Subject: Robot arm for our rental cells

Hello,

We rent loading cells to machine shops and need a six-axis industrial robot arm for them, 3,000 a year. Each arm moves between customers several times a year, works in coolant mist and chips, and is hosed down. It must be sealed to IP67, with no cable or hose outside to snag.

It must carry 7 kg, gripper included, with the load's centre up to 100 mm ahead of the tool flange and 50 mm to the side. Reach is 927 mm from the base axis to the wrist centre. From the base up, the joints must reach 375, 315, 410, 550, 550 and 1,000°/s, and travel at least 300, 180, 230, 340, 240 and 540° in all. It must return to a point within ±0.05 mm, and must not drop its load when the power fails.

Two fitters lift it onto the table, so it may weigh 40 kg at most. It also needs points to bolt sling brackets to. The base, with its socket but without the plug, must stand within 250 × 210 mm, on four M10 bolts on a 132 mm square. Our grippers fit ISO 9409-1-31.5-4-M5. They need two 4 mm air lines and eight signal cores, brought out near the elbow.

Our control cabinets stay as they are. They hold the amplifiers, supply 200 V at about 1 kVA, and connect by one cable with a size 10 B plug. An arm may lie three months unpowered and must still know its position. Our depots must be able to change any motor whole, with hand tools.

You are machine builders who assemble by hand. We know that you neither cut gears nor wind motors, so plan for that.

Regards,
Fleet engineering

# The design

## What 7 kg asks of each joint

The links share out the reach: 40 mm from axis 1 to axis 2, 445 to axis 3, then 440 forward and 40 up to the wrist centre. 40 + 445 + √(440² + 40²) = 927 mm. The flange lies 80 mm further on.

Axis 2 is worst with the arm level. The load's centre is then about 1.07 m out: 7 × 9.81 × 1.07 = 73 N m. I estimate 16 kg of arm beyond axis 2, centred 0.45 m out: 71 N m. Together that is 144 N m. Axis 3 sees 43 + 16 = 59 N m by the same method, and the wrist about 13 N m.

±0.05 mm at the flange, 967 mm from axis 2, is 0.18 arcmin. That decides the gearing.

## Main choices

| Question | Chosen | Alternative, and why it loses |
|---|---|---|
| Gearing | Strain-wave reducers with crossed-roller output bearings | Planetary: 1 arcmin of backlash is 0.28 mm at 967 mm |
| Lower arm | Two sides joined by a bridge; drive on one side, cables through a hollow stub on the other | One side: cables and drive share the axis. A 95 mm motor beside a 29 mm tube reaches 110 mm from axis 2; the drum here is at most 65 in radius |
| Axis 6 motor | Across the forearm, with belt and mitre gears | In line in the wrist: 78 mm more length makes the load 7 × 9.81 × 0.258 = 17.7 N m before the motor's weight, against 18 rated |
| Main links | Cored gravity castings | Pressure die casting cannot take the sand cores that make closed, hollow links |

## Six drives

| Axis | Motor | Belt | Reducer | Overall | Holding load, N m | Rated / peak, N m | Motor rpm |
|---|---|---|---|---|---|---|---|
| 1 | 400 W | 20:32 | 50 | 80 | 0 | 81 / 250 | 5,000 |
| 2 | 750 W | none | 80 | 80 | 144 | 153 / 395 | 4,200 |
| 3 | 400 W | none | 80 | 80 | 59 | 81 / 178 | 5,470 |
| 4 | 120 W | 25:30 | 50 | 60 | 13 | 18 / 44 | 5,500 |
| 5 | 120 W | 25:30 | 51 | 61 | 13 | 18 / 44 | 5,610 |
| 6 | 120 W | 28:20 | 50 | 36 | 3.4 | 9 / 23 | 5,950 |

Rated torque is motor torque × ratio × 0.8; for axis 2, 2.39 × 80 × 0.8 = 153 N m. On axis 6 the reducer sets the limit. The motors must be ordered for 6,100 rpm, since bending axis 5 at full speed can add 65 rpm to motor 6. Each has a brake and an absolute encoder.

Motor 2 and its reducer fill the drum: 51 mm of reducer, 10 of web and 72 of motor. This needs a flat motor, made to order. Axes 1 and 4 have hollow reducers, so the cables run along the axis and their motors stand beside it.

## Load paths

- **Lower arm.** Above the shoulder hub, one side is a channel 96 mm deep with 6 mm walls, section modulus about 12,000 mm³. Peak torque gives 395,000 / 12,000 = 33 MPa. Eight M8 screws on a 57 mm circle hold by friction: 8 × 27 kN × 0.15 × 0.0285 m = 920 N m.
- **Forearm.** The neck is 94 mm across outside, with a 4.5 mm wall: 178,000 / 27,000 = 7 MPa. A356-T6 lasts at about 60 MPa, so stiffness and casting set these walls, not strength; stress peaks at bosses and the bridge's root are still to be worked out.
- **Supports.** Opposite reducers 2, 3 and 5, a stub runs in a thin ball bearing, so each joint is held on both sides. Each pair of seats in a housing is bored in one set-up.
- **End stops.** Axis 1 meets a steel finger 1.4° past its range. Axes 2 and 3 meet polyurethane buffers 1.5° past theirs. At peak torque a shoulder buffer bears 395 / 0.077 = 5.1 kN.

## Keeping coolant out

Lip seals close every joint, on both sides of axes 2, 3 and 5. The long arm covers have no screws round their ends, so they lie on soft foam, squeezed from 3.2 to 2 mm against washers. This EPDM swells in coolant's oil, and must give way to closed-cell nitrile foam before release. The other covers lie on 1 mm nitrile. A membrane vent stops the warm housing from pumping.

## Cables through moving joints

Thirteen leads and tubes and an earth lead rise through a 26 mm tube in axis 1. Two leads end at motor 2. The rest pass through the shoulder stub; the earth lead ends on the lower arm, and the others run along it under a cover and in through the elbow stub. Two air lines and an eight-pole socket end on the elbow cover. Four leads go on through axis 4 to the wrist motors.

Where they twist, motor and signal leads are loose single cores in slack sleeves. Axis 4 turns ±190° over 268 mm of free lead, about 700° a metre. Acetal guides cover the stubs' edges and screws at axes 2 and 3.

## Pieces at 3,000 a year

| Pieces | Material | Process, and what it asks |
|---|---|---|
| Base, turret, lower arm, elbow housing, forearm, wrist housing | A356 | Gravity die casting, sand cores; draft and 1.5 mm of stock on machined faces |
| Five kinds of cover | A380 | Pressure die casting; 0.5 mm skimmed from the sealing face |
| Roll collar, wrist nose, elbow adapter, pulleys | 6061-T6 | Turned; belt grooves milled |
| Hubs, stubs, wrist shafts, gear spacers | C45 | Turned; spacers hardened and ground under the seals |
| Seal sleeves | 11SMnPb30 | Turned |
| Tool flange | Stainless 303 | Turned; fits cut in one chucking |
| Motor 1's plate, saddle and blocks; connector plate | 5052-H32 | Laser-cut, machined |
| Wrist motor plates | 7075-T6 | Laser-cut, tapped |
| Swivel stop | Wear steel, 450 HB | Laser-cut, drilled |
| Straps and floor plate; brackets and battery holder | S235; DC01 | Laser-cut; the second group also bent |
| Cable guides and tubes | Acetal | Injection-moulded, with draft |
| Gaskets | EPDM foam, NBR | Die-cut |
| Encoder battery board | FR4 | Etched and populated |

Motors, reducers, mitre gears, belts, bearings, seals and connectors are bought.

## Building it and opening it again

Motor 2 goes into the turret, followed by its support bearing. Reducer 1 joins turret and base; belt 1 and its motor follow from below. Reducer 2 goes in, then the one-piece lower arm slides over the drum, and hub and stub enter from outside. Forearm, wrist and elbow are built on the bench and set between the arm's sides. The harness and covers come last.

Hubs and stubs leave the way they came. Motor 2 is the longest job: the arm comes off and the support bearing is drawn. Two notches behind the bearing admit a puller.

## Check against the brief

| Target | Verdict |
|---|---|
| 7 kg at the stated centre | Not shown: axis 2 is tightest, 144 of 153 N m, on estimated link masses. True masses and motor 2's heat in its closed drum must be worked out before release |
| Reach 927 mm | Met |
| Joint speeds | Met on ratios with 6,100 rpm motors; reducer 6 turns at 8,330 rpm, close to its 8,500 limit |
| Travel | Met: 340, 210, 260, 380, 270 and 720° |
| ±0.05 mm | To be tested |
| Load held without power | Brake on every motor, of torque not yet specified: motor 2's needs 144 / 80 = 1.8 N m; holding to be tested |
| 40 kg | Met: about 34 kg |
| Base within 250 × 210 mm | Met: about 227 × 183 mm |
| M10 pattern, tool flange, size 10 B socket | Met in size: 132 mm square, four M5 on 31.5 mm, 10 B housing. The buyer must say which contacts and encoder protocol the cabinets use |
| Air and signals at the elbow | Met: two 4 mm unions, one eight-pole socket |
| IP67, nothing outside | Lines are inside; the arm covers' EPDM foam fails in coolant and must be changed as above, then sealing is to be tested by immersion, and by jet for the hosing, which IP67 leaves out |
| 200 V, 1 kVA | Not shown; the motors total 1.9 kW, so they cannot all run at rating together. Raising the stretched arm at full speed takes 144 × 5.5 / 0.8 = 990 W at motor 2 alone, so the loading cycle's mean and peak draw must be worked out |
| Three months unpowered | Met: 2.4 Ah / 0.3 mA = 8,000 h from a fresh pack, of 2,200 h needed; renew it after 5,800 h unpowered |
| Motors changed whole | Met, with work: motor 1 comes out through the floor of the base, so the arm must leave its table; motor 3 needs the elbow taken out; motor 2 as described above |
| Sling points | Met: two M6 threads on each side of the turret |
| 3,000 a year | The processes suit it; cost and hours of hand assembly are to be worked out |

Still open:

- The twisting leads, above all in axis 4, need a cycle test before release.
- Thick spots in the castings, such as the root of the arm's bridge and the forearm's fork, may hide voids. First castings must be X-rayed, and any voids fed or cored out.
- Bending axis 5 turns axis 6 slightly through the mitre gears, and the controller must correct it. Whether the buyer's cabinets can is yet to be asked.

Besides coolant-proof foam, one need is missed: a runaway arm could break past its end stops. The model below doesn't have stops that surely hold it, and I don't release the arm without them:

- The axis 1 finger, which bends and is renewed after a crash, absorbs about 23 kN × 11 mm = 250 J, but the stretched arm at full speed, with its load 100 mm ahead, holds nearer 290 J, and a motor still driving adds 250 N m × 11 mm / 83 mm = 33 J, the finger being hit 83 mm from the axis. Before release, the stop must be made to take all of that, 323 J, without the brake. To be worked out: either 323 J / 11 mm = 29 kN, which its two screws, the base and the turret's lug must then hold too, or 290 J / (23 - 3) kN = 14.5 mm of bend against the driving motor, which the steel must survive.
- The buffers on axes 2 and 3 hold peak torque but not a full-speed crash. On axis 2 the stretched arm then holds at least ½ × (7 × 1.07² + 16 × 0.45²) × 5.5² = 170 J, and a buffer takes about 5.1 kN × 3.3 mm / 2 = 8 J. Before release, they must give way to stops that hold the loaded arm at full speed, with the motor still driving, without help from controller limits or brakes. To be worked out: the force and travel of these stops, and where the castings have the room and strength for them.

design.py (build123d, millimetres) builds the pieces and their assembly, and ends with product, the parts list, where each made piece names the folder of its shop programs. Part 1 of 5:

FILE: design.py
"""Six-axis handling arm: 7 kg payload, 927 mm reach, sealed, with all drives and cables inside."""

import math
from collections import namedtuple
from functools import cache

from build123d import *


# ---- Axes
SHOULDER_X, SHOULDER_Z = 40, 330
ARM_LENGTH = 445
ROLL_OFFSET = 40
FOREARM_LENGTH = 440
FLANGE_REACH = 80

# ---- Shop sizes
STOCK = 1.5  # on the machined faces of gravity castings
SKIM = 0.5  # on the sealing faces of die castings
PRINT = 20  # length of core prints
LEAD_IN = 0.5
PLAY = 0.04  # comes off a spigot's diameter
TIGHT = 0.015  # interference of m6 dowels
SLIDE = 0.02  # comes off a g5 journal; in a bearing's seat it is room for retaining compound
CORE_RADIUS = 3
GASKET, GASKET_GAP = 1, 0.8  # as cut, and squeezed under its cover
FOAM, FOAM_GAP, LIMITER = 3.2, 2, 8  # the same for the arm covers' closed-cell EPDM, and the washers in it that the screws pull down on
JOINT_GAP = 1
DRAFT = 2
PITCH = {3: 0.5, 4: 0.7, 5: 0.8, 6: 1, 8: 1.25}
CLEARANCE = {3: 3.4, 4: 4.5, 5: 5.5, 6: 6.6, 8: 9, 10: 11}
CAP_HEAD = {3: (5.5, 2.5), 4: (7, 3), 5: (8.5, 4), 6: (10, 5), 8: (13, 6)}  # ISO 4762: head, key
BUTTON_HEAD = {3: (5.7, 2), 4: (7.6, 2.5), 6: (10.5, 4)}  # ISO 7380
DRILL_POINT, JIG_POINT, FLAT_POINT = 140, 118, 180
PORT = 5  # thread and length of the flush grease plugs
PASSAGE = 2.5  # drilled grease ways
ZERO_PIN = 3  # a two-pin gauge enters a pair of such holes across a joint only when that axis stands at zero

# Holes and seats go into the face that their plane lies on, against its normal.
Holes = namedtuple("Holes", "plane points d depth kind through point", defaults=("drill", False, DRILL_POINT))
Seat = namedtuple("Seat", "plane d depth fit", defaults=(True,))


def top(z, x=0):
    return Plane((x, 0, z), (1, 0, 0), (0, 0, 1))


def under(z):
    return Plane((0, 0, z), (1, 0, 0), (0, 0, -1))


def right(y, x=0, z=0):
    """Faces -y at that distance from the middle; its coordinates are x and z."""
    return Plane((x, -y, z), (1, 0, 0), (0, -1, 0))


def left(y, x=0, z=0):
    """Faces +y; its coordinates are x and -z."""
    return Plane((x, y, z), (1, 0, 0), (0, 1, 0))


def front(x, z=0):
    """Faces +x; its coordinates are y and z."""
    return Plane((x, 0, z), (0, 1, 0), (1, 0, 0))


def rear(x, z=0):
    """Faces -x; its coordinates are -y and z."""
    return Plane((x, 0, z), (0, -1, 0), (-1, 0, 0))


def polar(r, angle):
    return r * math.cos(math.radians(angle)), r * math.sin(math.radians(angle))


def radial(plane, angle, r, along=0):
    """Faces outward from the plane's normal, at that angle from its first axis."""
    out = plane.from_local_coords((*polar(1, angle), 0)) - plane.origin
    return Plane(plane.origin + plane.z_dir * along + out * r, plane.z_dir, out)


def zero_hole(plane, angle, r):
    return Holes(radial(plane, angle, r + 0.5), [(0, 0)], ZERO_PIN, ZERO_PIN, point=JIG_POINT)


def grease_port(plane, angle, r, depth):
    return Holes(radial(plane, angle, r), [(0, 0)], PORT, depth, "tap", True)


def grease_outlet(plane, angle, r, inner_r):
    """A way drilled in to inner_r, and the thread for its plug."""
    mouth = radial(plane, angle, r)
    return [Holes(mouth, [(0, 0)], PASSAGE, r - inner_r, point=JIG_POINT), Holes(mouth, [(0, 0)], PORT, PORT + 4, "tap", point=JIG_POINT)]


def bolt_circle(d, count, start=0):
    return [polar(d / 2, start + 360 * k / count) for k in range(count)]


def flipped(points):
    """Points or outline circles, mirrored about their first axis."""
    return [(p[0], -p[1], *p[2:]) for p in reversed(points)]


def oblong(width, height, r, u=0, v=0):
    """The corner circles of a rounded rectangle."""
    return [(u + a * (width / 2 - r), v + b * (height / 2 - r), r) for a, b in ((1, -1), (1, 1), (-1, 1), (-1, -1))]


def belt_centres(length, pitch, small, large):
    """Centre distance of a timing belt on two pulleys."""
    straight = length - pitch * (small + large) / 2
    return (straight + math.sqrt(straight**2 - 2 * ((large - small) * pitch / math.pi) ** 2)) / 4


# ---- Servo motors, the robot maker's flat pattern
# Ten-pole rotors of large diameter: at rated torque the air gap bears 17 kPa in the large motor and 18 in the medium one.
# These two carry their front bearing and shaft seal in a nose ahead of the face. With brake and encoder they end flush with their drums, and go in whole.
Motor = namedtuple("Motor", "frame corner pilot circle screw ear stator brake_d brake encoder_d encoder shaft shoulder reach pilot_height nose_d nose rotor_d stack")
LARGE_MOTOR = Motor(95, 108, 88, 100, 5, 8, 39, 62, 23, 40, 10, 19, 9, 24, 4.5, 52, 8, 56, 28)
MEDIUM_MOTOR = Motor(60, 80, 50, 70, 4, 6, 50, 44, 20, 36, 10, 14, 9, 20, 4.5, 38, 8, 34, 39)
SMALL_MOTOR = Motor(40, 53, 30, 46, 3, 5, 42, 28, 20, 28, 16, 8, 1, 8.2, 2.5, 30, 2.5, 20, 26)
PILOT_GROOVE = 2.3  # from the face to the middle of the O-ring in the pilot
ENCODER_HUB = 3  # the shaft's end, which carries the encoder's disc
# Neither plug enters the other's socket. The power contacts stand 4.2 apart, each in its own silo.
Socket = namedtuple("Socket", "side width length key")
POWER_SOCKET, ENCODER_SOCKET = SOCKETS = Socket(-1, 10, 14, 5), Socket(1, 6, 10, 1.5)
SOCKET_DEPTH, SOCKET_WALL, SOCKET_MOUTH, PLUG_BLADE, PLUG_GRIP, LEAD_OUTLET, COUPLER = 8, 0.8, -5, 5, 5, 3.5, 24

# ---- Keys and end washers, by the diameter of their shaft
Key = namedtuple("Key", "size length sunk")
KEYS = {8: Key(2, 6, 1.2), 14: Key(5, 10, 3), 19: Key(6, 14, 3.5), 20: Key(2, 10, 1.2), 38: Key(3, 14, 1.8)}  # DIN 6885 A; the two hollow shafts take small ones
Washer = namedtuple("Washer", "screw d thick")
END_WASHERS = {8: Washer(3, 12, 1), 14: Washer(5, 20, 1.5), 19: Washer(5, 25, 1.5)}
CLAMP_WASHER = Washer(5, 10, 1)
TAKE_UP = 0.3  # a shaft ends this far inside its hub, so that the end screw clamps the hub

# ---- Strain-wave reducers with crossed-roller output bearings: stock high-torque gear sets in housings made to order
# Cup units, from the output face back. The body is the stock circular spline's diameter; the screws bear at ring, and the casting at seat.
Cup = namedtuple("Cup", "pitch length body flange nose ring seat circle screw count output bore bore_depth out_circle out_screw out_count wave hub")
SHOULDER_UNIT = Cup(80, 51, 110, 110, 5, 10.5, 51, 100, 5, 16, 80, 32, 6, 57, 8, 8, 14, 12)
ELBOW_UNIT = Cup(62, 43, 85, 101, 5, 10, 16, 93, 4, 12, 62, 24, 6, 44, 6, 8, 11, 12)
TURN_UNIT = Cup(35, 28, 50, 50, 3, 6, 28, 44, 3, 6, 34, 7, 3, 13.5, 3, 6, 5, 7)
ELBOW_SPIGOT, ADAPTER_CIRCLE = (67, 4), bolt_circle(76, 4)  # the spigot centres motor 3's adapter
MOTOR_WALL = 10  # between a motor's face and its reducer
SHOULDER_SPIGOT = 3  # reducer 2 is centred in the same bore as its motor
# Grease enters reducers 2 and 3 at the hub, passes the wave bearing and the teeth, and leaves on the motor's side.
OUTLET_AT = 6  # from the motor's face
BALL_GAPS = (12, 4)  # the gaps between the wave bearing's balls, as holes: number and size
OUTPUT_PIN = (6, 16)  # ISO 8735: clocks the lower arm to the outputs of reducers 2 and 3, and is drawn by its thread once the hub is off
PULL_THREAD = Holes(top(OUTPUT_PIN[1]), [(0, 0)], 4, 6, "tap")
# Reducer 5, measured from the wrist centre: its cup reaches through the output bearing and the fork's cheek, and is screwed to both from outside.
Bend = namedtuple("Bend", "pitch body spigot back seat race race_start race_end output sleeve flange flange_thick floor bore circle out_circle")
BEND_UNIT = Bend(43, 60, 48, 12.5, 15, 52, 20, 24.5, 57, 46, 57.5, 2, 36, 21, 54, 51.5)
# Hollow units, from the fixed face to the output face.
Hat = namedtuple("Hat", "pitch body neck flange length pilot pilot_height circle out_circle screw count shaft bore tail tube_circle")
SWIVEL_UNIT = Hat(80, 110, 20, 142, 46, 118, 5, 100, 132, 5, 12, 38, 31, 29, 44)
ROLL_UNIT = Hat(43, 60, 15, 80, 29, 64, 6, 54, 74, 3, 8, 20, 16, 24.5, 26)
CUP_WALL, CUP_SHORT, UNIT_GAP = 0.6, 0.5, 0.05
CORD, GLAND_DEPTH, GLAND_WIDTH = 1.5, 1.2, 2  # of all O-rings, and their grooves
O_RINGS = {"Shoulder": LARGE_MOTOR.pilot + 1, "Elbow": ELBOW_UNIT.pitch + 1, "Shoulder motor": LARGE_MOTOR.pilot - 3, "Elbow motor": MEDIUM_MOTOR.pilot - 3, "Bend hub": 26}  # bores

# ---- Belt stages
# Each pulley has a key, and one flange: beside its boss, or outboard. The two flanges of a stage lie on opposite sides of the belt.
Pulley = namedtuple("Pulley", "pitch teeth bore width rim boss_d boss outboard", defaults=(False,))
SWIVEL_PINION, SWIVEL_WHEEL = Pulley(5, 20, MEDIUM_MOTOR.shaft, 12, 1.2, 24, 2), Pulley(5, 32, SWIVEL_UNIT.shaft, 12, 1.2, 49, 8)
WRIST_PINION, WRIST_WHEEL = Pulley(3, 25, 8, 8, 0.8, 12.5, 2.5), Pulley(3, 30, 8, 8, 0.8, 12.5, 2.5, True)
TURN_PINION, TURN_WHEEL = WRIST_PINION._replace(teeth=28), WRIST_WHEEL._replace(teeth=20)
ROLL_WHEEL = Pulley(3, 30, ROLL_UNIT.shaft, 8, 0.8, 29, 8)
SET_SCREW, SET_ANGLES, FLAT = (4, 5), (120, -120), 0.5  # two in the boss of each hollow shaft's pulley, on flats
# HTD 3M and 5M grooves: a round root, flanks that open by FLARE a side, and rounded tips. The pitch line lies above the tips.
Groove = namedtuple("Groove", "depth root tip pitch_line")
GROOVE, FLARE = {3: Groove(1.28, 0.91, 0.3, 0.38), 5: Groove(2.16, 1.56, 0.5, 0.57)}, 7
BELT = {3: (6, 1.2), 5: (9, 1.7)}  # width, back
PULLEY_LIP = 1.4
SWIVEL_SPAN = belt_centres(225, 5, SWIVEL_PINION.teeth, SWIVEL_WHEEL.teeth)
ROLL_SPAN, BEND_SPAN = (belt_centres(n, 3, WRIST_PINION.teeth, WRIST_WHEEL.teeth) for n in (141, 330))
TURN_SPAN = belt_centres(411, 3, TURN_WHEEL.teeth, TURN_PINION.teeth)

# ---- Stock bearings, and slim lip seals moulded to order
Ring = namedtuple("Ring", "bore d width")
SHOULDER_BEARING, ELBOW_BEARING, WRIST_BEARING, SHAFT_BEARING = Ring(90, 115, 13), Ring(75, 95, 10), Ring(30, 42, 7), Ring(8, 16, 5)
SWIVEL_SEAL, SHOULDER_SEAL, ELBOW_SEAL = Ring(142, 150, 6), Ring(90, 115, 4), Ring(75, 95, 4)
ROLL_SEAL, BEND_SEAL, TURN_SEAL = Ring(60, 82, 7), Ring(30, 42, 4), Ring(40, 58, 4)
SHOULDER_DRIVE_SEAL, ELBOW_DRIVE_SEAL, BEND_DRIVE_SEAL = Ring(SHOULDER_UNIT.output, 112, 4), Ring(ELBOW_UNIT.output, 102, 4), Ring(BEND_UNIT.output, 63, 4)
SHAFT_SEAL, SHIM = Ring(10, 14, 3), Ring(8, 10, 1)
SNAP_RING, SNAP_GROOVE = Ring(38.6, 43.2, 1.5), 1.6  # SB 42: the wrist bearing's shoulder, so that its seat can be bored from the reducer's side
# ISO 286 N7: the limits of the support bearings' seats. The shoulder's is milled, and may be 0.005 tighter
N7 = {SHOULDER_BEARING: (-0.05, -0.01), ELBOW_BEARING: (-0.045, -0.01), WRIST_BEARING: (-0.033, -0.008)}


def press_seat(bearing):
    """The bore that grips a support bearing's outer ring: the middle of N7."""
    return round(bearing.d + sum(N7[bearing]) / 2, 2)


# ---- Base: origin on the floor, on axis 1
FOOT, FOOT_HEIGHT, FOOT_CORNER = 180, 12, 14
ANCHOR_SQUARE = 132
DATUM_PAD = (50, 8, 1.5)  # long, high, proud
DATUM_X = FOOT / 2 + 1
BASE_HEIGHT, BASE_WALL, COLUMN_R = 198, 6, 79
FLUTE_ANGLES = (0, 10, 20, 29, 33.5, 38, 45)
FLUTE_RADII = (87, 88.3, 92.5, 99.4, 103, 89, 83)  # from the middle of a side to the bottom of a corner flute
FLUTE_CORE = (87, 88.3, 92, 95.5, 92, 85.5, 83)  # the same for the inside, before the wall comes off
BASE_ROWS = ((8, 1, 1), (55, 0.78, 0.97), (105, 0.55, 0.88), (155, 0.28, 0.56), (BASE_HEIGHT + STOCK, 0, 0))  # height, share of the fluted shape behind and in front
BOX_X = -97
BOX_OUTLINE = [(51, 3, 3), (17, 141, 26), (-17, 141, 26), (-51, 3, 3)]
BOX_WINDOW = [(32, 26, 8), (18, 127, 14), (-18, 127, 14), (-32, 26, 8)]
DECK_UNDER, DECK_SEAT, DECK_TOP, DECK_BORE, DECK_FACED = 160, 170, 173, 86, 134
FLOOR_WINDOW = [(0, 0, 68), (-72, 28, 10), (-72, -28, 10)]
FLOOR_RECESS, FLOOR_RIM, FLOOR_TOP = 6, 11, 14
# The turret's lug meets a steel finger 1.4 degrees past each limit. The finger tapers to even strength and gives at 23 kN, which is 1900 N m at the axis.
STOP_SEAT, STOP_PLATE, STOP_INSIDE, STOP_SCREWS = 168, 20, -82, (17, 39)
STOP_TIP, STOP_ROOT, STOP_NECK, STOP_HEIGHT = 6, 10, 32, 54  # the finger's two widths, where its taper ends, and its top
STOP_HEEL, STOP_STEP, STOP_TOE, STOP_SOLE, STOP_FOOT = -8, 10, 52, 14, 21  # along the foot, and its two heights
STOP_SHOULDER, STOP_SUNK, STOP_PLAY, STOP_BOSS = 8, 7, 0.2, 27  # the foot lies between two milled shoulders, which place it and take the shear; metal under it
STOP_X = (BOX_X + STOP_INSIDE) / 2
STOP_POCKET = oblong(30, STOP_TOE - STOP_HEEL + 2 * STOP_PLAY, 3.5, STOP_INSIDE - 12.5, (STOP_TOE + STOP_HEEL) / 2)
SADDLE_R, SADDLE_ANGLES = 61, (100, 130)  # where motor 1's saddle hangs under the deck
ANCHORS = Holes(under(0), [(a * ANCHOR_SQUARE / 2, b * ANCHOR_SQUARE / 2) for a in (1, -1) for b in (1, -1)], CLEARANCE[10], FOOT_HEIGHT, through=True)
BASE_DOWELS = Holes(under(0), [(62, 82), (62, -82)], 6, FOOT_HEIGHT, "ream", True)
FLOOR_TAPS = Holes(under(FLOOR_RECESS), [*(polar(73, a) for a in (22, 68, 112, -112, -68, -22)), (-87, 24), (-87, -24)], 4, 8.5, "tap")
BOX_TAPS = Holes(rear(BOX_X), [(s * u, v) for s in (1, -1) for u, v in ((44, 11.5), (41, 86), (25, 157))], 4, 8.5, "tap")
DECK_HOLES = Holes(top(DECK_SEAT), bolt_circle(SWIVEL_UNIT.circle, SWIVEL_UNIT.count, 15), CLEARANCE[5], DECK_SEAT - DECK_UNDER, through=True)
SADDLE_TAPS = Holes(top(DECK_TOP), [polar(SADDLE_R, s * a) for s in (1, -1) for a in SADDLE_ANGLES], 5, DECK_TOP - DECK_UNDER, "tap", True)
STOP_TAPS = Holes(top(STOP_SEAT), [(STOP_X, y) for y in STOP_SCREWS], 8, 21, "tap")
SITE_EARTH = Holes(under(0), [(-62, -82)], 5, FOOT_HEIGHT, "tap", True)  # for the site's own earth lead
BASE_ZERO = zero_hole(top(BASE_HEIGHT - 10), 90, COLUMN_R + 0.5)
BASE_EARTH = Holes(top(DECK_TOP), [(61, 0)], 4, DECK_TOP - DECK_UNDER, "tap", True)
BASE_SEATS = [Seat(top(BASE_HEIGHT), SWIVEL_SEAL.d, SWIVEL_SEAL.width), Seat(top(BASE_HEIGHT - SWIVEL_SEAL.width), 146, BASE_HEIGHT - SWIVEL_SEAL.width - DECK_TOP, False),
              Seat(top(DECK_TOP), SWIVEL_UNIT.body, DECK_TOP - DECK_SEAT), Seat(top(DECK_SEAT), DECK_BORE, DECK_SEAT - DECK_UNDER + STOCK, False)]

# ---- Turret: origin on axis 1, in its lower face
TURRET_Z = BASE_HEIGHT + JOINT_GAP
DRUM_Z = SHOULDER_Z - TURRET_Z
DRUM_R, DRUM_CROWN, DRUM_HALF, TURRET_WALL = 63.5, 1.5, 66, 6
COLUMN_ROWS = ((-STOCK, 0, COLUMN_R), (35, 1, COLUMN_R), (65, 5, 78), (95, 10, 75), (130, 18, 68), (168, 28, 50))  # height, forward, radius
CHEEK_Y = 64
LEDGE = ((-80, 93), (5, 64), (110, 46))  # the arc that the lower arm swings over
SWIVEL_LUG, LUG_TOE = (95, 18, 24), 4  # reach, wide, high; its lower half stands further out
LUG_ROOT = (80, 3)  # where its milled flanks begin, and their fillet
LUG_RELIEF = (9, 30)  # they fall back below this height, at this angle, to leave the stop's finger room to bend
SHOULDER_RANGE, ELBOW_RANGE, OVERRUN = (-65, 145), (-70, 190), 1.5  # the buffers touch this many degrees past the limits
Buffer = namedtuple("Buffer", "d height stud stud_length radius y")
SHOULDER_BUFFER, ELBOW_BUFFER = Buffer(20, 10, 6, 8, 77, 57), Buffer(15, 8, 4, 8, 65, 59.5)
ANVIL_ANGLES, ANVIL = (-69, 180), (22, 16, 35)  # the flat faces that the shoulder's buffers meet; long, thick and deep
TURRET_PAD = (40, 16, 37, 80)  # long, high, above the lower face, out from the middle
HATCH_ANGLE, HATCH_OUT, HATCH_DOWN = 155, 86, 30
HATCH_OUTLINE, HATCH_RIM = oblong(72, 80, 16), 10
HATCH = Plane((SHOULDER_X, 0, DRUM_Z), (0, -1, 0), (polar(1, HATCH_ANGLE)[0], 0, polar(1, HATCH_ANGLE)[1]))
HATCH = Plane(HATCH.from_local_coords((0, -HATCH_DOWN, HATCH_OUT)), HATCH.x_dir, HATCH.z_dir)
OUTPUT_Y = DRUM_HALF + JOINT_GAP  # where the reducers of axes 2 and 3 meet the lower arm
SEAT_RING, BEARING_LIP = 15, 2.5  # metal behind a reducer's flange and behind a bearing
SKIRT = DECK_SEAT + SWIVEL_UNIT.length - TURRET_Z


def drive_seats(seal, step, d, depth, fit=True, x=0, z=0):
    return [Seat(left(DRUM_HALF, x, z), seal.d, DRUM_HALF - step), Seat(left(step, x, z), d, depth, fit)]


def spline_circle(unit):
    return bolt_circle(unit.circle, unit.count, 180 / unit.count)


def stop_face(buffer, angle, side, offset=0):
    """A plane through a joint's axis, at a buffer's middle; its first axis points outward, and it faces anticlockwise if side is 1."""
    (x, z), (u, w) = polar(1, angle), polar(1, angle + 90)
    return Plane((x * buffer.radius + u * offset, -buffer.y, z * buffer.radius + w * offset), (x, 0, z), (side * u, 0, side * w))


def buffer_tap(buffer, anvil):
    """The thread for a buffer that just touches the anvil's face."""
    return Holes(Plane(anvil.offset(buffer.height).origin, anvil.x_dir, -anvil.z_dir), [(0, 0)], buffer.stud, buffer.stud_length + 2, "tap")


def support_seats(bearing, seal, x=0, z=0):
    depth = bearing.width + seal.width
    return [Seat(right(DRUM_HALF, x, z), press_seat(bearing), depth), Seat(right(DRUM_HALF - depth, x, z), bearing.d - 5, BEARING_LIP, False)]


SKIRT_SEATS = [Seat(under(0), SWIVEL_UNIT.flange + 2, SKIRT, False), Seat(under(SKIRT), SWIVEL_UNIT.pilot, SEAT_RING)]
WEB_FRONT = OUTPUT_Y - SHOULDER_UNIT.length  # a web across the drum carries reducer 2 on this side and motor 2 on the other
WEB_BACK, WEB_FACED = WEB_FRONT - MOTOR_WALL, LARGE_MOTOR.corner + 1
SHOULDER_SEATS = [*drive_seats(SHOULDER_DRIVE_SEAL, WEB_FRONT + SEAT_RING, SHOULDER_UNIT.body + 0.5, SEAT_RING, False, SHOULDER_X, DRUM_Z),
                  Seat(left(WEB_FRONT, SHOULDER_X, DRUM_Z), LARGE_MOTOR.pilot, MOTOR_WALL + STOCK)]
WEB_BORE = Seat(right(-WEB_BACK, SHOULDER_X, DRUM_Z), LARGE_MOTOR.pilot, MOTOR_WALL + STOCK)  # the same bore from the motor's side
SHOULDER_SUPPORT = support_seats(SHOULDER_BEARING, SHOULDER_SEAL, SHOULDER_X, DRUM_Z)
PULLER_NOTCHES = Holes(SHOULDER_SUPPORT[1].plane, bolt_circle(SHOULDER_BEARING.d - 20.5, 2), 20, BEARING_LIP, "counterbore")  # a puller's claws reach the outer ring
SHOULDER_OUTLET = grease_outlet(WEB_BORE.plane.offset(-OUTLET_AT), 112.5, DRUM_R + DRUM_CROWN, LARGE_MOTOR.pilot / 2 - 1)
SKIRT_TAPS = Holes(under(SKIRT), bolt_circle(SWIVEL_UNIT.out_circle, SWIVEL_UNIT.count), 5, 10.5, "tap")
SHOULDER_TAPS = Holes(SHOULDER_SEATS[2].plane, spline_circle(SHOULDER_UNIT), SHOULDER_UNIT.screw, MOTOR_WALL, "tap", True)
WEB_TAPS = Holes(SHOULDER_SEATS[2].plane, bolt_circle(LARGE_MOTOR.circle, 4, 45), LARGE_MOTOR.screw, MOTOR_WALL, "tap", True)
HATCH_TAPS = Holes(HATCH, [(a * 27.5, b * 31.5) for a in (1, -1) for b in (1, -1)], 4, 7.5, "tap")
# The shipping brackets that the slings hook into bolt to both pads. The arm travels folded, with the shoulder at -35 and the elbow at -70, which puts its weight over the foot.
PAD_TAPS = [Holes(side(TURRET_PAD[3], 0, TURRET_PAD[2]), [(-12.5, 0), (12.5, 0)], 6, 12, "tap") for side in (right, left)]
TURRET_ZEROS = [zero_hole(top(6), 90, COLUMN_R), zero_hole(left(DRUM_HALF - 7, SHOULDER_X, DRUM_Z), 30, DRUM_R)]

# ---- Lower arm: origin on axis 2. Outlines are circles (x, z, radius) joined by tangents; a hollow has a negative radius.
ARM_OUTLINE = [(0, 0, 64), (166, 151, -150), (316, 264, -300), (0, ARM_LENGTH, 53), (170, 270, 250), (120, 90, 200)]
ARM_INNER, ARM_WEB, ARM_HUB, ARM_FACE, ARM_WALL = 68, 74, 77, 88, 6
ARM_ROWS = ((ARM_INNER, 2, 11), (73, 0.6, 5), (80, 0, 1.2), (ARM_FACE + STOCK, 0, 0))  # y, drawn in at the hubs, and between them
# y, rear x, front x, low z, high z, corner
BRIDGE_ROWS = ((0, -66, -10, 101, 250, 16), (28, -66, -10, 100, 254, 16), (48, -67, -6, 96, 267, 18), (61, -68, 1, 89, 286, 24), (71, -72, 8, 77, 316, 32))
BRIDGE_WALL = 5
ARM_SCREWS = [(38, 53), (8, 175), (13, 318), (37, 407), (-49, 428), (-64, 340), (-73, 172), (-67, 42)]
ARM_BOSS = 12
STRAPS, STRAP_SPAN, STRAP_RIB = ((-32, 150), (-31, 290)), 70, 80
ARM_COVER_ROWS = ((-SKIM, 0), (3.5, 0.5), (7.5, 3), (10.5, 9), (12, 20))  # height, drawn in
ARM_COVER_ROOM = ((-2, 3), (2.5, 3.4), (5.4, 5.2), (7.8, 10.2), (9, 20))
COVER_SEAT, COVER_BOSS, COVER_NOTCH = 3.2, 12, 8.4  # under a cover screw's head
ELBOW_LUG = (29, 15, 58, 11)  # on the elbow housing: long, high, and its middle
BUFFER_TAPS = [buffer_tap(SHOULDER_BUFFER, stop_face(SHOULDER_BUFFER, angle + limit + side * OVERRUN, side)) for angle, limit, side in zip(ANVIL_ANGLES, SHOULDER_RANGE[::-1], (1, -1))]
BUFFER_TAPS += [buffer_tap(ELBOW_BUFFER, Plane(Pos(0, 0, ARM_LENGTH) * stop_face(ELBOW_BUFFER, limit + side * OVERRUN, side, ELBOW_LUG[3] + side * ELBOW_LUG[1] / 2).location))
                for limit, side in zip(ELBOW_RANGE, (-1, 1))]
BUFFER_LUG = 18  # metal behind each of the elbow's buffers
LUG_POCKET = (10, 10)  # cores out the root of the front one from the channel: across, deep
STUB_FLANGE, STUB_WALL, STUB_STEP, HUB_FLANGE = 4, 4, 0.5, 6
GUIDE_HEIGHT, GUIDE_ROUND, GUIDE_WALL, GUIDE_SEAT, GUIDE_BOSS, GUIDE_NECK = 7, 5, 2, 2.7, 11.6, 5  # the acetal rings that keep the harness off the stubs' edges and screws
GUIDE_LEAN = 5  # degrees, of their rims: the mould's halves shut on each other along this cone
GATE_LAND = (3, 1.2)  # an upright flat on each foot, where the gate is cut flush: wide, high
ARM_JOINTS = ((0, SHOULDER_UNIT, SHOULDER_BEARING), (ARM_LENGTH, ELBOW_UNIT, ELBOW_BEARING))
ARM_COVER_TAPS = [Holes(right(ARM_FACE), ARM_SCREWS, 4, 8, "tap"), Holes(left(ARM_FACE), flipped(ARM_SCREWS), 4, 8, "tap")]
STRAP_TAPS = Holes(right(ARM_FACE), [(x + s * STRAP_SPAN / 2, z) for x, z in STRAPS for s in (1, -1)], 4, 8, "tap")
ARM_EARTH = Holes(right(ARM_FACE), [(24, 62)], 4, 8.5, "tap")
HUB_HOLES = [Holes(left(ARM_HUB, 0, z), bolt_circle(u.out_circle, u.out_count), CLEARANCE[u.out_screw], ARM_HUB - OUTPUT_Y, through=True) for z, u, _ in ARM_JOINTS]
PIN_HOLES = [Holes(left(ARM_HUB, 0, z), [polar(u.out_circle / 2, 180 / u.out_count)], OUTPUT_PIN[0], ARM_HUB - OUTPUT_Y, "ream", True) for z, u, _ in ARM_JOINTS]
CHEEK_TAPS = Holes(left(ARM_WEB), flipped([(-48, 313), (-2, 313)]), 4, ARM_WEB - ARM_INNER, "tap", True)
ARM_ZEROS = [zero_hole(left(ARM_WEB), 30, ARM_OUTLINE[0][2] - 0.5), zero_hole(right(ARM_WEB, 0, ARM_LENGTH), 160, ARM_OUTLINE[3][2] - 0.5)]
STUB_TAPS = [Holes(right(ARM_HUB, 0, z), bolt_circle(b.bore + 8, 6, 30), 4, ARM_HUB - ARM_INNER, "tap", True) for z, _, b in ARM_JOINTS]
HUB_SEATS = [[Seat(left(ARM_HUB + STOCK, 0, z), u.output + 2, STOCK, False), Seat(left(ARM_HUB, 0, z), u.bore, ARM_HUB - OUTPUT_Y + STOCK)] for z, u, _ in ARM_JOINTS]
STUB_SEATS = [[Seat(right(ARM_HUB + STOCK, 0, z), b.bore + 17, STOCK, False), Seat(right(ARM_HUB, 0, z), b.bore + STUB_STEP, ARM_HUB - ARM_INNER)] for z, _, b in ARM_JOINTS]

# ---- Elbow housing: origin on axis 3
ELBOW_FRONT, ELBOW_REAR, ELBOW_WALL, ELBOW_DRUM_R, ELBOW_BLEND = 73, -60, 4.5, 54, 8
# x, low z, high z, half width, fullness, narrowing toward the top
ELBOW_ROWS = ((ELBOW_REAR - STOCK, -46, 89, 49.5, 4.5, 0.18), (-42, -46, 94, 50, 6, 0.2), (-10, -45, 96, 50, 7, 0.2), (20, -38, 97, 50, 7, 0.2), (48, -19, 98, 51, 4.5, 0.2),
              (63, -11, 92, 50.5, 2.4, 0.06), (ELBOW_FRONT + STOCK, -10, 90, 50, 2, 0))
ELBOW_COVER_ROWS = ((-SKIM, -46, 87, 49.5, 4.5, 0.18), (15, -45.4, 80, 48.5, 4.4, 0.16), (30, -43.5, 65, 46, 4.2, 0.14), (41, -37, 44, 39, 3.8, 0.1), (46, -26, 26, 28, 3.2, 0.05))
ELBOW_COVER_ROOM = ((-2, -43, 84.5, 46.5, 4.5, 0.18), (14, -42.2, 77, 45.5, 4.4, 0.16), (28.5, -40.5, 62.5, 43.2, 4.2, 0.14), (38.6, -35, 42, 37, 3.8, 0.1), (43, -25, 25, 27, 3.2, 0.05))
ELBOW_COVER_SEAT = 9.2
ELBOW_SIDE_PAD, ELBOW_SIDE_Y = [(57, 31, 6), (57, 50, 6)], 52
ELBOW_TOP_PAD = (70, 44, 11, 98)  # long, wide, its middle, its top
TIE_LUG = (30, 12, 11)  # carries the harness bracket: long, high, thick
PLUG_AT, PLUG_RECESS, PLUG_FLOOR = (18, -35), 17, 85
BULKHEAD, BULKHEAD_BORE, BULKHEAD_FACED, ROLL_FACE = 60, 46, 60.5, 70
ROLL_POST, POST_TOP, POSTS_FACED, FACING = 15, 10, 80.5, 3  # two cast posts carry motor 4, and lead its heat into the housing
PLATE_EARS = (8, 28)  # of the small motor plates: toward the driven pulley, and to each side
ELBOW_SEATS = drive_seats(ELBOW_DRIVE_SEAL, OUTPUT_Y - ELBOW_UNIT.seat, ELBOW_UNIT.body, SEAT_RING)
ELBOW_SUPPORT = support_seats(ELBOW_BEARING, ELBOW_SEAL)
ROLL_SEATS = [Seat(front(ELBOW_FRONT, ROLL_OFFSET), ROLL_UNIT.body, ELBOW_FRONT - ROLL_FACE), Seat(front(ROLL_FACE, ROLL_OFFSET), BULKHEAD_BORE, ROLL_FACE - BULKHEAD + STOCK, False)]
ELBOW_TAPS = Holes(ELBOW_SEATS[1].plane, spline_circle(ELBOW_UNIT), 4, 11.5, "tap")
ROLL_HOLES = Holes(ROLL_SEATS[1].plane, bolt_circle(ROLL_UNIT.circle, ROLL_UNIT.count, 22.5), CLEARANCE[3], ROLL_FACE - BULKHEAD, through=True)
ROLL_POST_TAPS = Holes(rear(BULKHEAD - ROLL_POST, ROLL_OFFSET), [(s * PLATE_EARS[1], ROLL_SPAN - PLATE_EARS[0]) for s in (1, -1)], 4, 9.5, "tap")
ELBOW_COVER_TAPS = Holes(rear(ELBOW_REAR), [(s * u, v) for s in (1, -1) for u, v in ((28, 74.5), (39, -27))], 4, 8, "tap")
PLUG_TAP = Holes(top(PLUG_FLOOR), [PLUG_AT], 8, 12, "tap", True)
# The harness is tied to a bent bracket below axis 1 and behind axis 4
BRACKET_FOOT, BRACKET_LEG, BRACKET_WIDTH, BRACKET_WAIST, BRACKET_HOLES, BRACKET_TIE = 36, 26, 12, 8, (22, 31), 20
BRACKET_POST, BRACKET_STUD = 40, 8  # two standoffs hang the lower one well below the saddle
TIE_WIDTH, TIE_THICK, TRUNK_R, WRIST_BUNDLE_R = 4.8, 1.2, 13, 5.2
TIE_LUG_TAPS = Holes(rear(ELBOW_REAR, ROLL_OFFSET), [(-WRIST_BUNDLE_R - u, 0) for u in BRACKET_HOLES], 4, 7.5, "tap")
ELBOW_ZEROS = [zero_hole(right(DRUM_HALF - 5), 160, ELBOW_DRUM_R), zero_hole(front(ELBOW_FRONT - 5, ROLL_OFFSET), 0, 50)]

# ---- Forearm: origin at the wrist centre
COLLAR_LENGTH, COLLAR_R, COLLAR_WEB = 28, 50, 3
NECK_START = ELBOW_FRONT + JOINT_GAP + COLLAR_LENGTH - FOREARM_LENGTH
NECK_END, NECK_RUN_OUT, NECK_R, NECK_WAIST, NECK_RING = -249, -180, 48.5, 47, 12
FOREARM_OUTLINE = [(0, 0, 34), (-12, 134, -100), (-95, -53, 100), (-190, 7, 40), (-240, 19, 8)]
FOREARM_PANEL = [(0, 0, 19), (-12, 118.8, -100), (-95, -38, 60), (-178, 8, 14), (-188, 10, 6)]  # the covers' flat middle
FOREARM_OUTLINE, FOREARM_PANEL = (half + flipped(half[1:]) for half in (FOREARM_OUTLINE, FOREARM_PANEL))
FOREARM_FACE, FORK_HALF, FOREARM_WALL, FOREARM_CROWN = 39, 33, 4.5, 1.2
FORK_OUTLINE = [(60, 66, 4), (-88, 66, 4), (-68, 32, 12), (-70, 0, -10), (-68, -32, 12), (-88, -66, 4), (60, -66, 4)]  # the room that the wrist swings in
MOTOR_WINDOW = oblong(98, 44, 4, -(BEND_SPAN + TURN_SPAN) / 2)
FOREARM_COVER_ROWS = ((-SKIM, 0), (3.5, 0.04), (8, 0.25), (11.8, 0.62), (14.2, 1))  # height, share of the way from rim to panel
FOREARM_COVER_WALL = 2.5
CLAMP_PADS, CLAMP_PAD, CLAMP_HOLES = ((-225, 12), (-39, 18.5)), (15, 37), 22  # x and height of the covers' oval pads; their size; hole distance
FOREARM_SCREWS = [(x, s * z) for s in (1, -1) for x, z in ((CLAMP_PADS[0][0], CLAMP_HOLES / 2), (-127, 40.5), (-22, 28.5))]
BEND_FACE = FORK_HALF - JOINT_GAP
NECK_SEAT = Seat(rear(NECK_START), ROLL_UNIT.pilot, NECK_RING)
NECK_TAPS = Holes(rear(NECK_START), bolt_circle(ROLL_UNIT.out_circle, ROLL_UNIT.count), 3, 9, "tap")
FOREARM_SIDES = (left(FOREARM_FACE), right(FOREARM_FACE))
CUP_SEAT = FOREARM_FACE - BEND_UNIT.flange_thick
CUP_RECESS = Seat(FOREARM_SIDES[0], BEND_UNIT.flange + 0.5, BEND_UNIT.flange_thick, False)
FORK_SEATS = [Seat(left(CUP_SEAT), BEND_UNIT.sleeve, CUP_SEAT - BEND_FACE + STOCK), Seat(FOREARM_SIDES[1], WRIST_BEARING.bore + STUB_STEP, FOREARM_FACE - BEND_FACE + STOCK)]
FORK_HOLES = Holes(FORK_SEATS[0].plane, bolt_circle(BEND_UNIT.out_circle, 10, 18), CLEARANCE[3], CUP_SEAT - BEND_FACE, through=True)
FORK_CIRCLE = 39
FORK_TAPS = Holes(FOREARM_SIDES[1], bolt_circle(FORK_CIRCLE, 6), 3, FOREARM_FACE - FORK_HALF, "tap", True)
TIE_HOLES = Holes(FOREARM_SIDES[1], [(-214, s * 6.5) for s in (1, -1)], 6, FOREARM_WALL, through=True)  # a tie through them holds the wrist leads to the wall
FORK_ZERO = zero_hole(right((FOREARM_FACE + FORK_HALF) / 2), -90, FOREARM_OUTLINE[0][2])
COLLAR_ZERO = zero_hole(top(5), 90, COLLAR_R)
# Grease enters reducer 4 through the collar, fills the room over its inner race, passes the teeth, and leaves through the fixed face and the bulkhead
ROLL_PORT_AT, ROLL_PORT_ANGLE, ROLL_GREASE_ROOM = 23, 22.5, 2.5
ROLL_OUTLET_R, ROLL_OUTLET_ANGLE = 26.5, 45
ROLL_OUTLET = [holes._replace(point=DRILL_POINT) for holes in grease_outlet(front((BULKHEAD + ROLL_FACE) / 2, ROLL_OFFSET), ROLL_OUTLET_ANGLE, COLLAR_R, ROLL_OUTLET_R)]
SPOT_FACE, SPOT_DEPTH = 8, 5  # gives the outlet's drills a square start on the sloping skin
ROLL_OUTLET_WAY = Holes(ROLL_SEATS[1].plane, [polar(ROLL_OUTLET_R, ROLL_OUTLET_ANGLE)], PASSAGE, 6)
COLLAR_START = ELBOW_FRONT + JOINT_GAP - ROLL_FACE
COLLAR_PORT = grease_port(top(ROLL_PORT_AT - COLLAR_START), ROLL_PORT_ANGLE, COLLAR_R - 0.5, 9.5)
FOREARM_COVER_TAPS = [Holes(side, FOREARM_SCREWS, 4, 7.5, "tap") for side in FOREARM_SIDES]
MOTOR_PLATE_TAPS = [Holes(side, [(PLATE_EARS[0] - span, s * PLATE_EARS[1]) for s in (1, -1)], 4, FOREARM_FACE - FORK_HALF, "tap", True) for side, span in zip(FOREARM_SIDES, (BEND_SPAN, TURN_SPAN))]

# ---- Wrist: origin at the wrist centre
WRIST_R, WRIST_HALF, WRIST_FRONT = 34, 31, 40
WRIST_ROWS = ((2, -31.5, 31.5, 30, 4.5, 0), (24, -31, 31, 30, 4, 0), (WRIST_FRONT + STOCK, -30.5, 30.5, 30, 2.6, 0))
GEAR_ROOM, GEAR_ROOM_END = 44, 15
NOSE_R, HEAD_R, HEAD_START, HEAD_END = 29.5, 32, 58, 75
TOOL_CIRCLE, TOOL_FLANGE = 31.5, (40, 10, 20, 7)  # ISO 9409-1-31.5-4-M5: bolt circle; spigot, thickness, recess and its depth
TURN_FACE = FLANGE_REACH - TOOL_FLANGE[1]
BEND_SEATS = [Seat(left(WRIST_HALF), BEND_DRIVE_SEAL.d, BEND_DRIVE_SEAL.width), Seat(left(WRIST_HALF - BEND_DRIVE_SEAL.width), BEND_UNIT.body, WRIST_HALF - BEND_DRIVE_SEAL.width - BEND_UNIT.seat),
              Seat(left(BEND_UNIT.seat), BEND_UNIT.spigot + 0.2, 3, False)]
WRIST_SUPPORT = [Seat(right(WRIST_HALF), press_seat(WRIST_BEARING), WRIST_HALF - GEAR_ROOM_END + 1)]
SNAP_SEAT = Seat(right(WRIST_HALF - WRIST_BEARING.width - BEND_SEAL.width), SNAP_RING.d, SNAP_GROOVE, False)
BEND_SCREWS, BEND_SCREW_SEAT = [polar(BEND_UNIT.circle / 2, s * a) for s in (1, -1) for a in range(45, 180, 30)], 21.3  # they draw reducer 5 in from the far side
BEND_HOLES = Holes(right(BEND_SCREW_SEAT), BEND_SCREWS, 3.5, BEND_SCREW_SEAT + BEND_UNIT.seat, through=True)
BEND_HEADS = Holes(right(WRIST_HALF), BEND_SCREWS, 6, WRIST_HALF - BEND_SCREW_SEAT, "counterbore")
PORT_ANGLE = 122
WRIST_PORTS = [grease_port(front(33), PORT_ANGLE, 34, 21.5), grease_port(right(0), -90, WRIST_R + 1, 13.5)]  # grease in and out for the mitre gears and reducer 5
NOSE_PORT = grease_port(top(HEAD_END - 7.5), PORT_ANGLE, HEAD_R, HEAD_R - TURN_UNIT.body / 2 + 1)  # opens fully into the bore of reducer 6
WRIST_ZERO = zero_hole(right(WRIST_HALF - 5), -90, WRIST_R)
NOSE_ZERO = zero_hole(top(HEAD_END - 7.5), 90, HEAD_R)  # its partner is the flange's dowel hole
NOSE_SEAT = Seat(front(WRIST_FRONT), 26, 24)
NOSE_TAPS = Holes(front(WRIST_FRONT), spline_circle(TURN_UNIT), 3, 7, "tap")
TOOL_TAPS = Holes(top(TOOL_FLANGE[1]), bolt_circle(TOOL_CIRCLE, 4, 45), 5, 6.5, "tap")
TOOL_DOWEL = Holes(top(TOOL_FLANGE[1]), [polar(TOOL_CIRCLE / 2, 90)], 5, 6, "ream")
DRIVE_PIN, DRIVE_PIN_AT = (4, 8), (13, 0)  # carries the torque from reducer 6 into the flange
DRIVE_SLOT = 4.4  # the pin enters a radial slot of this length in the reducer's output, so that only the flange's skirt centres it
DRIVE_PIN_HOLE = Holes(under(0), [DRIVE_PIN_AT], DRIVE_PIN[0], DRIVE_PIN[1] / 2, "ream")
FLANGE_PORT = Holes(top(TOOL_FLANGE[1] - TOOL_FLANGE[3]), [(0, 0)], PORT, TOOL_FLANGE[1] - TOOL_FLANGE[3], "tap", True)  # grease in for reducer 6

# ---- Covers and ports
HATCH_ROWS, HATCH_ROOM = ((-SKIM, 0), (3.5, 0.6), (6.5, 3.5), (8, 11)), ((-2, 2.5), (2.2, 3), (4.4, 5.2), (5.5, 11))
CLAMP_TAPS = Holes(top(CLAMP_PADS[1][1]), [(CLAMP_PADS[1][0], s * CLAMP_HOLES / 2) for s in (1, -1)], 4, 4.5, "tap")  # blind, so that no screw reaches the belt
CLAMP_BOSS = (8, 1)  # behind each of them
AIR_UNION, USER_SOCKET, PANEL = 10, 12, 3  # bulkhead threads, and the wall that they clamp
AIR_OUTLETS, USER_OUTLET = [(-11, -11), (11, -11)], [(0, 9)]
USER_PORTS = [Holes(under(ELBOW_COVER_ROOM[-1][0]), flipped(points), d + 0.2, PANEL, through=True) for d, points in ((AIR_UNION, AIR_OUTLETS), (USER_SOCKET, USER_OUTLET))]

# ---- Wrist shafts and mitre gears, measured from the wrist centre
HUB_PLATE, HUB_LIP_BORE, STUB_PLATE = 3, 13.5, 46
MITRE_TEETH, MITRE_MODULE, MITRE_BACK, MITRE_HUB = 20, 1, 20, 16
MITRE_BLANK = [(6.6, 7.8), (7.6, 6.6), (10.7, 9.3), (9, 11), (MITRE_HUB / 2, 11.5)]
MITRE_GAP = ((0.54, -1.25), (0.8, 0), (1.5, 1.25))  # half width and height over the pitch cone, at the heel: 0.06 of backlash
MITRE_PIN, MITRE_PIN_AT, GEAR_SHAFT_START = (3, 14), 16, 9
INNER_BEARING, OUTER_BEARING = MITRE_BACK + SHIM.width, FOREARM_FACE - SHAFT_BEARING.width
BELT_PLANE = FOREARM_FACE + SHIM.width + WRIST_WHEEL.boss
SHAFT_END = FOREARM_FACE + SMALL_MOTOR.reach
BEND_WAVE = BEND_UNIT.back + CUP_SHORT
NOSE_FLOOR, NOSE_BOSS, NOSE_PILOT = TURN_FACE - TURN_UNIT.length, 22, 4
TOOL_SKIRT = 2
TUBES = {SWIVEL_UNIT: (26, 29, 52, 3), ROLL_UNIT: (12.2, 14.6, 33, 3)}  # bore and outside at the tip, flange and its thickness
TUBE_TAPER = {SWIVEL_UNIT: 1.7, ROLL_UNIT: 1.2}  # they are moulded, and widen toward the flange
TUBE_ROOT, TUBE_MOUTH = 1, 2.5  # the radius under the flange, and the one that the leads run over

# ---- Sheet pieces, and what sits on the connector plate
PLATE, SWIVEL_PLATE, THIN_PLATE, CONNECTOR_PLATE = 3, 10, 2, 8
SLOT = 3  # travel for tensioning a belt
CONNECTOR_OUTLINE = [(46, 12, 7), (17, 141, 25), (-17, 141, 25), (-46, 12, 7)]
# Bulkhead housing of size 10 B, EN 175301-801: width, height and length of its inserts, flange and front
CONNECTOR_BACK, CONNECTOR_FLANGE, CONNECTOR_FRONT = (64, 34, 12), (93, 43.4, 5), (73, 43, 24.5)
CONNECTOR_Z, CONNECTOR_HOLES = 40, [(a * 41.5, b * 16) for a in (1, -1) for b in (1, -1)]
CONNECTOR_SCREWS = [(u, CONNECTOR_Z + v) for u, v in CONNECTOR_HOLES]
AIR_INLETS = [(-27, 70.5), (27, 70.5)]
UNION_INSIDE = 14
BATTERY, BATTERY_Z = (29, 26, 14.5), 85
BATTERY_PAD, BATTERY_LIFT = (16, 24, 3), 2  # foam behind the battery, and what the holder squeezes it to
HOLDER_SHEET, HOLDER_SPAN, HOLDER_WIDTH, HOLDER_HOLES = 1, 56, 12, 46
HOLDER_SCREWS = [(s * HOLDER_HOLES / 2, BATTERY_Z) for s in (1, -1)]
BOARD, BOARD_Z, BOARD_POST, BOARD_STUD = (50, 36, 1.6), 118, 5, 4
BOARD_HOLES = [(a * 20.5, b * 13.5) for a in (1, -1) for b in (1, -1)]
BOARD_SOCKETS = {"J1": (-9, -12), "J2": (7, -12), "J3": (17, 0)}  # pin 1; pin 2 lies 2 further along x
BOARD_SCREWS = [(u, BOARD_Z + v) for u, v in BOARD_HOLES]
CONNECTOR_TAPS = [Holes(top(CONNECTOR_PLATE), CONNECTOR_SCREWS, 4, 5.3, "tap", point=FLAT_POINT), Holes(under(0), flipped(HOLDER_SCREWS + BOARD_SCREWS), 3, 5, "tap")]
VENT_TAP = Holes(top(CONNECTOR_PLATE), [(0, BOARD_Z)], 8, CONNECTOR_PLATE, "tap", True)  # a membrane vent keeps the warm housing at the pressure outside
VENT = (11, 6, 7)  # across flats, high, thread length
CONNECTOR_PLATE_HOLES = Holes(top(CONNECTOR_PLATE), BOX_TAPS.points, CLEARANCE[4], CONNECTOR_PLATE, through=True)
SMALL_PLATE_OUTLINE = [(16, 16, 5), (PLATE_EARS[0] + 2, PLATE_EARS[1], 6), (PLATE_EARS[0] - 2, PLATE_EARS[1], 6), (-16.3, 16.3, 4)]
SMALL_PLATE_OUTLINE += [*flipped(SMALL_PLATE_OUTLINE), (31, 0, -12)]
# Motor 1's plate slides on a saddle, which two blocks join to the deck: thick aluminium with heat paste all the way. Its clamp screws lie just behind the rear window.
SADDLE_EAR, SWIVEL_CLAMPS = 5.5, [(-81, 28.5), (-81, -28.5)]
SWIVEL_PLATE_OUTLINE = [(24, 29, 6.5), (-33.5, 29, 6.5)]
SWIVEL_PLATE_OUTLINE += flipped(SWIVEL_PLATE_OUTLINE)
SADDLE_OUTLINE = [(1, 35, 6), (1, 46, 6), *((*p, SADDLE_EAR) for p in SADDLE_TAPS.points[:2]), (-58, 42, -8), (*SWIVEL_CLAMPS[0], SADDLE_EAR), (*STOP_TAPS.points[0], -8.5)]
SADDLE_OUTLINE += [*flipped(SADDLE_OUTLINE), (-SWIVEL_SPAN, 0, -21)]

SADDLE_HOLES = Holes(top(SWIVEL_PLATE), SADDLE_TAPS.points, CLEARANCE[5], SWIVEL_PLATE, through=True)
SADDLE_THREADS = [Holes(top(SWIVEL_PLATE), SWIVEL_CLAMPS, 5, SWIVEL_PLATE, "tap", True), Holes(top(SWIVEL_PLATE), [(0, TRUNK_R + u) for u in BRACKET_HOLES], 4, SWIVEL_PLATE, "tap", True)]
BLOCK_HOLES = SADDLE_HOLES._replace(points=SADDLE_TAPS.points[:2])
SMALL_PLATE_SLOTS = [(PLATE_EARS[0], s * PLATE_EARS[1]) for s in (1, -1)]
SWIVEL_PLATE_SLOTS = [(x + SWIVEL_SPAN, y) for x, y in SWIVEL_CLAMPS]
STRAP, CUSHION = (STRAP_SPAN + 10, 12), (49, 8, 6.5)
BRAKE_PAD = (2, 6)  # silicone under the leads that are tied to brakes 2 and 3: thick, wide
GASKET_RIM = 3.25  # round a screw or a washer
EARTH_LUG = (8, 0.8, 14, 4)  # ring, its thickness, reach and barrel


# ---- Sketches and features that many pieces share


def tangents(circles, inset=0):
    """For each circle of an anticlockwise outline: where the outline meets it, the middle of its arc, where it leaves, and its radius."""
    circles = [(u, v, r - inset) for u, v, r in circles]
    normals = []
    for (u, v, r), (u2, v2, r2) in zip(circles, circles[1:] + circles[:1]):
        normals.append(math.atan2(v2 - v, u2 - u) - math.acos((r - r2) / math.hypot(u2 - u, v2 - v)))
    arcs = []
    for k, (u, v, r) in enumerate(circles):
        start = normals[k - 1]
        turn = (normals[k] - start) % math.tau if r > 0 else -((start - normals[k]) % math.tau)
        arcs.append((*((u + r * math.cos(start + turn * f), v + r * math.sin(start + turn * f)) for f in (0, 0.5, 1)), r))
    return arcs


def outline(circles, plane=Plane.XY, inset=0):
    arcs = tangents(circles, inset)
    with BuildSketch() as sketch:
        with BuildLine():
            for arc, following in zip(arcs, arcs[1:] + arcs[:1]):
                ThreePointArc(*arc[:3])
                Line(arc[2], following[0])
        make_face()
    return plane * sketch.face()


def disc(d, plane=Plane.XY, at=(0, 0)):
    with BuildSketch() as sketch:
        with Locations(at):
            Circle(d / 2)
    return plane * sketch.face()


def smooth(points, plane):
    """A closed spline through the points."""
    edge = Edge.make_spline([Vector(p) for p in points], periodic=True, parameters=list(range(len(points) + 1)))
    return plane * Face(Wire([edge]))


def full_section(plane, low, high, half, fullness, narrowing, wall=0):
    """Between an ellipse (fullness 2) and a rectangle, narrower toward the top, with draft from its middle to both sides."""
    points = []
    for k in range(32):
        c, s = polar(1, 360 * k / 32 - 90)
        r = (abs(c) ** fullness + abs(s) ** fullness) ** (-1 / fullness)
        across = r * c * (half * (1 - narrowing * max(r * s, 0) ** 2) - wall)
        points.append((across, (low + high) / 2 + r * s * ((high - low) / 2 - wall - abs(across) * math.tan(math.radians(DRAFT)))))
    return smooth(points, plane)


def evened(rows, count=15):
    """Rows at even steps of their first number, on curves that pass through the given ones without overshooting."""
    rates = [[(v - u) / (b[0] - a[0]) for u, v in zip(a, b)] for a, b in zip(rows, rows[1:])]
    slopes = [rates[0], *([2 * p * q / (p + q) if p * q > 0 else 0 for p, q in zip(a, b)] for a, b in zip(rates, rates[1:])), rates[-1]]
    out = []
    for i in range(count):
        x = rows[0][0] + (rows[-1][0] - rows[0][0]) * i / (count - 1)
        k = sum(x > row[0] for row in rows[1:-1])
        h = rows[k + 1][0] - rows[k][0]
        t = (x - rows[k][0]) / h
        out.append([(1 - t) ** 2 * ((1 + 2 * t) * a + t * h * p) + t * t * ((3 - 2 * t) * b + (t - 1) * h * q) for a, b, p, q in zip(*rows[k:k + 2], *slopes[k:k + 2])])
    return out


def chamfered(corners):
    """The points of a turned section from its corners (radius, z) or (radius, z, chamfer)."""
    points = []
    for k, (r, z, *size) in enumerate(corners):
        for other in (corners[k - 1], corners[(k + 1) % len(corners)]) if size else ():
            share = size[0] / math.hypot(other[0] - r, other[1] - z)
            points.append((r + (other[0] - r) * share, z + (other[1] - z) * share))
        if not size:
            points.append((r, z))
    return points


def half_section(corners, plane=Plane.XY):
    """Half the section of a round piece whose axis is the plane's normal."""
    with BuildSketch() as sketch:
        with BuildLine():
            Polyline(*chamfered(corners), close=True)
        make_face()
    return plane * (Plane.XZ * sketch.face())


def normal(plane):
    return Axis(plane.origin, plane.z_dir)


def sleeve(bore, d, low, high, edge=0):
    return [(r, z, edge) if edge and r else (r, z) for r, z in ((bore / 2, low), (d / 2, low), (d / 2, high), (bore / 2, high))]


def pilot_hole(holes):
    """Diameter and full depth of the drill that starts these holes."""
    if holes.kind == "tap":
        return round(holes.d - PITCH[holes.d], 1), holes.depth + 2 * PITCH[holes.d]
    return (round(holes.d - 0.2, 1), holes.depth + 1) if holes.kind == "ream" else (holes.d, holes.depth)


def drill(*patterns):
    """Cuts patterns of holes in the part being built."""
    cutters = []
    for holes in patterns:
        d, depth = pilot_hole(holes)
        corners = [(0, 0), (holes.d / 2, 0), (holes.d / 2, -holes.depth)]
        if holes.through or holes.kind == "counterbore":
            corners += [(0, -holes.depth)]
        else:
            corners += [(d / 2, -holes.depth), (d / 2, -depth)] * (d < holes.d) + [(0, -depth - d / 2 / math.tan(math.radians(holes.point / 2)))]
        cutter = Solid.revolve(half_section(corners), 360, Axis.Z)
        cutters += [holes.plane * Pos(*point) * cutter for point in holes.points]
    add(cutters, mode=Mode.SUBTRACT)


def bore(*seats):
    """Cuts round seats in the part being built; those that fit have a lead-in."""
    for seat in seats:
        r = seat.d / 2
        mouth = [(r + LEAD_IN, 0), (r, -LEAD_IN)] if seat.fit else [(r, 0)]
        revolve(half_section([(0, 0), *mouth, (r, -seat.depth), (0, -seat.depth)], seat.plane), normal(seat.plane), mode=Mode.SUBTRACT)


def key_face(shaft, plane=Plane.XY):
    with BuildSketch() as sketch:
        SlotOverall(KEYS[shaft].length, KEYS[shaft].size, rotation=90)
    return plane * sketch.face()


def key_floor(shaft, start):
    """The floor of the keyseat on a shaft's +x side, for a hub that starts at that height."""
    return front(shaft / 2 - KEYS[shaft].sunk, start + TAKE_UP + KEYS[shaft].length / 2)


def keyseat(shaft, start):
    """Cuts it in the shaft being built."""
    extrude(key_face(shaft, key_floor(shaft, start)), KEYS[shaft].size, mode=Mode.SUBTRACT)


def keyway_top(shaft):
    return shaft / 2 - KEYS[shaft].sunk + KEYS[shaft].size + 0.2


def keyway(shaft):
    """Cuts through the +x side of the hub being built."""
    Box(keyway_top(shaft), KEYS[shaft].size, 200, align=(Align.MIN, Align.CENTER, Align.CENTER), mode=Mode.SUBTRACT)


def core_section(seats, past=2):
    """The core that leaves stock in a row of stepped seats, with its print."""
    corners, z = [(0, PRINT), (seats[0].d / 2 - STOCK, PRINT)], 0
    for seat, following in zip(seats, seats[1:]):
        z -= seat.depth
        corners += [(seat.d / 2 - STOCK, z + STOCK), (following.d / 2 - STOCK, z + STOCK)]
    z -= seats[-1].depth + past
    return half_section([*corners, (seats[-1].d / 2 - STOCK, z), (0, z)], seats[0].plane)


def eased(core, axis, *ends):
    """Rounds the rims of a core's flat ends, so that the casting has fillets there."""
    faces = core.faces().filter_by(axis).sort_by(axis)
    return core.solid().fillet(CORE_RADIUS, [edge for end in ends for edge in faces[end].edges()])


def barrel(r, half, crown, plane):
    """Half the section of a drum with draft from its middle."""
    return half_section([(0, -half), (r, -half), (r + crown, 0), (r, half), (0, half)], plane)


# ---- Castings: the form is the outside as cast, the room is the sand core


def base_section(z, behind, ahead, wall=0):
    eighth = list(zip(FLUTE_ANGLES, FLUTE_CORE if wall else FLUTE_RADII))
    quarter = eighth + [(90 - a, r) for a, r in eighth[-2:0:-1]]
    rays = [(180 + 90 * k + a, r) for k in range(4) for a, r in quarter]
    return smooth([polar(COLUMN_R + (r - COLUMN_R) * (behind + (ahead - behind) * max(polar(1, a)[0], 0) * (r > FLUTE_RADII[-1])) - wall, a) for a, r in rays], top(z))


@cache
def base_form():
    long, high, proud = DATUM_PAD
    with BuildPart() as form:
        extrude(outline(oblong(FOOT, FOOT, FOOT_CORNER), top(-STOCK)), FOOT_HEIGHT + STOCK, taper=2)
        fillet(form.edges().group_by(Axis.Z)[-1], 2)
        for pad in (oblong(long, FOOT + 2 * proud, 1), oblong(long, long, 1, (FOOT - long) / 2 + proud)):
            extrude(outline(pad, top(-STOCK)), high + STOCK, taper=2)
        loft([base_section(*row) for row in BASE_ROWS])
        sunk = [(u, v - 2 * r if v == r else v, r) for u, v, r in BOX_OUTLINE]
        loft([outline(sunk, rear(BOX_X - STOCK)), outline(sunk, rear(-40), -2)])
        back, near, far = BOX_X - STOCK + 3, STOP_HEEL - STOP_SHOULDER + 3, STOP_TOE + STOP_SHOULDER - 3
        loft([outline([(back, near - grow, 3), (-72, near - grow, 3), (-58 + grow, 40 + grow, 3), (STOP_INSIDE + grow, far + grow, 3), (back, far + grow, 3)], top(z))
              for z, grow in ((STOP_SEAT + STOP_SUNK, 0), (STOP_SEAT - STOP_BOSS - 1, 1.3))])
        split(bisect_by=top(-STOCK))
    return form.part
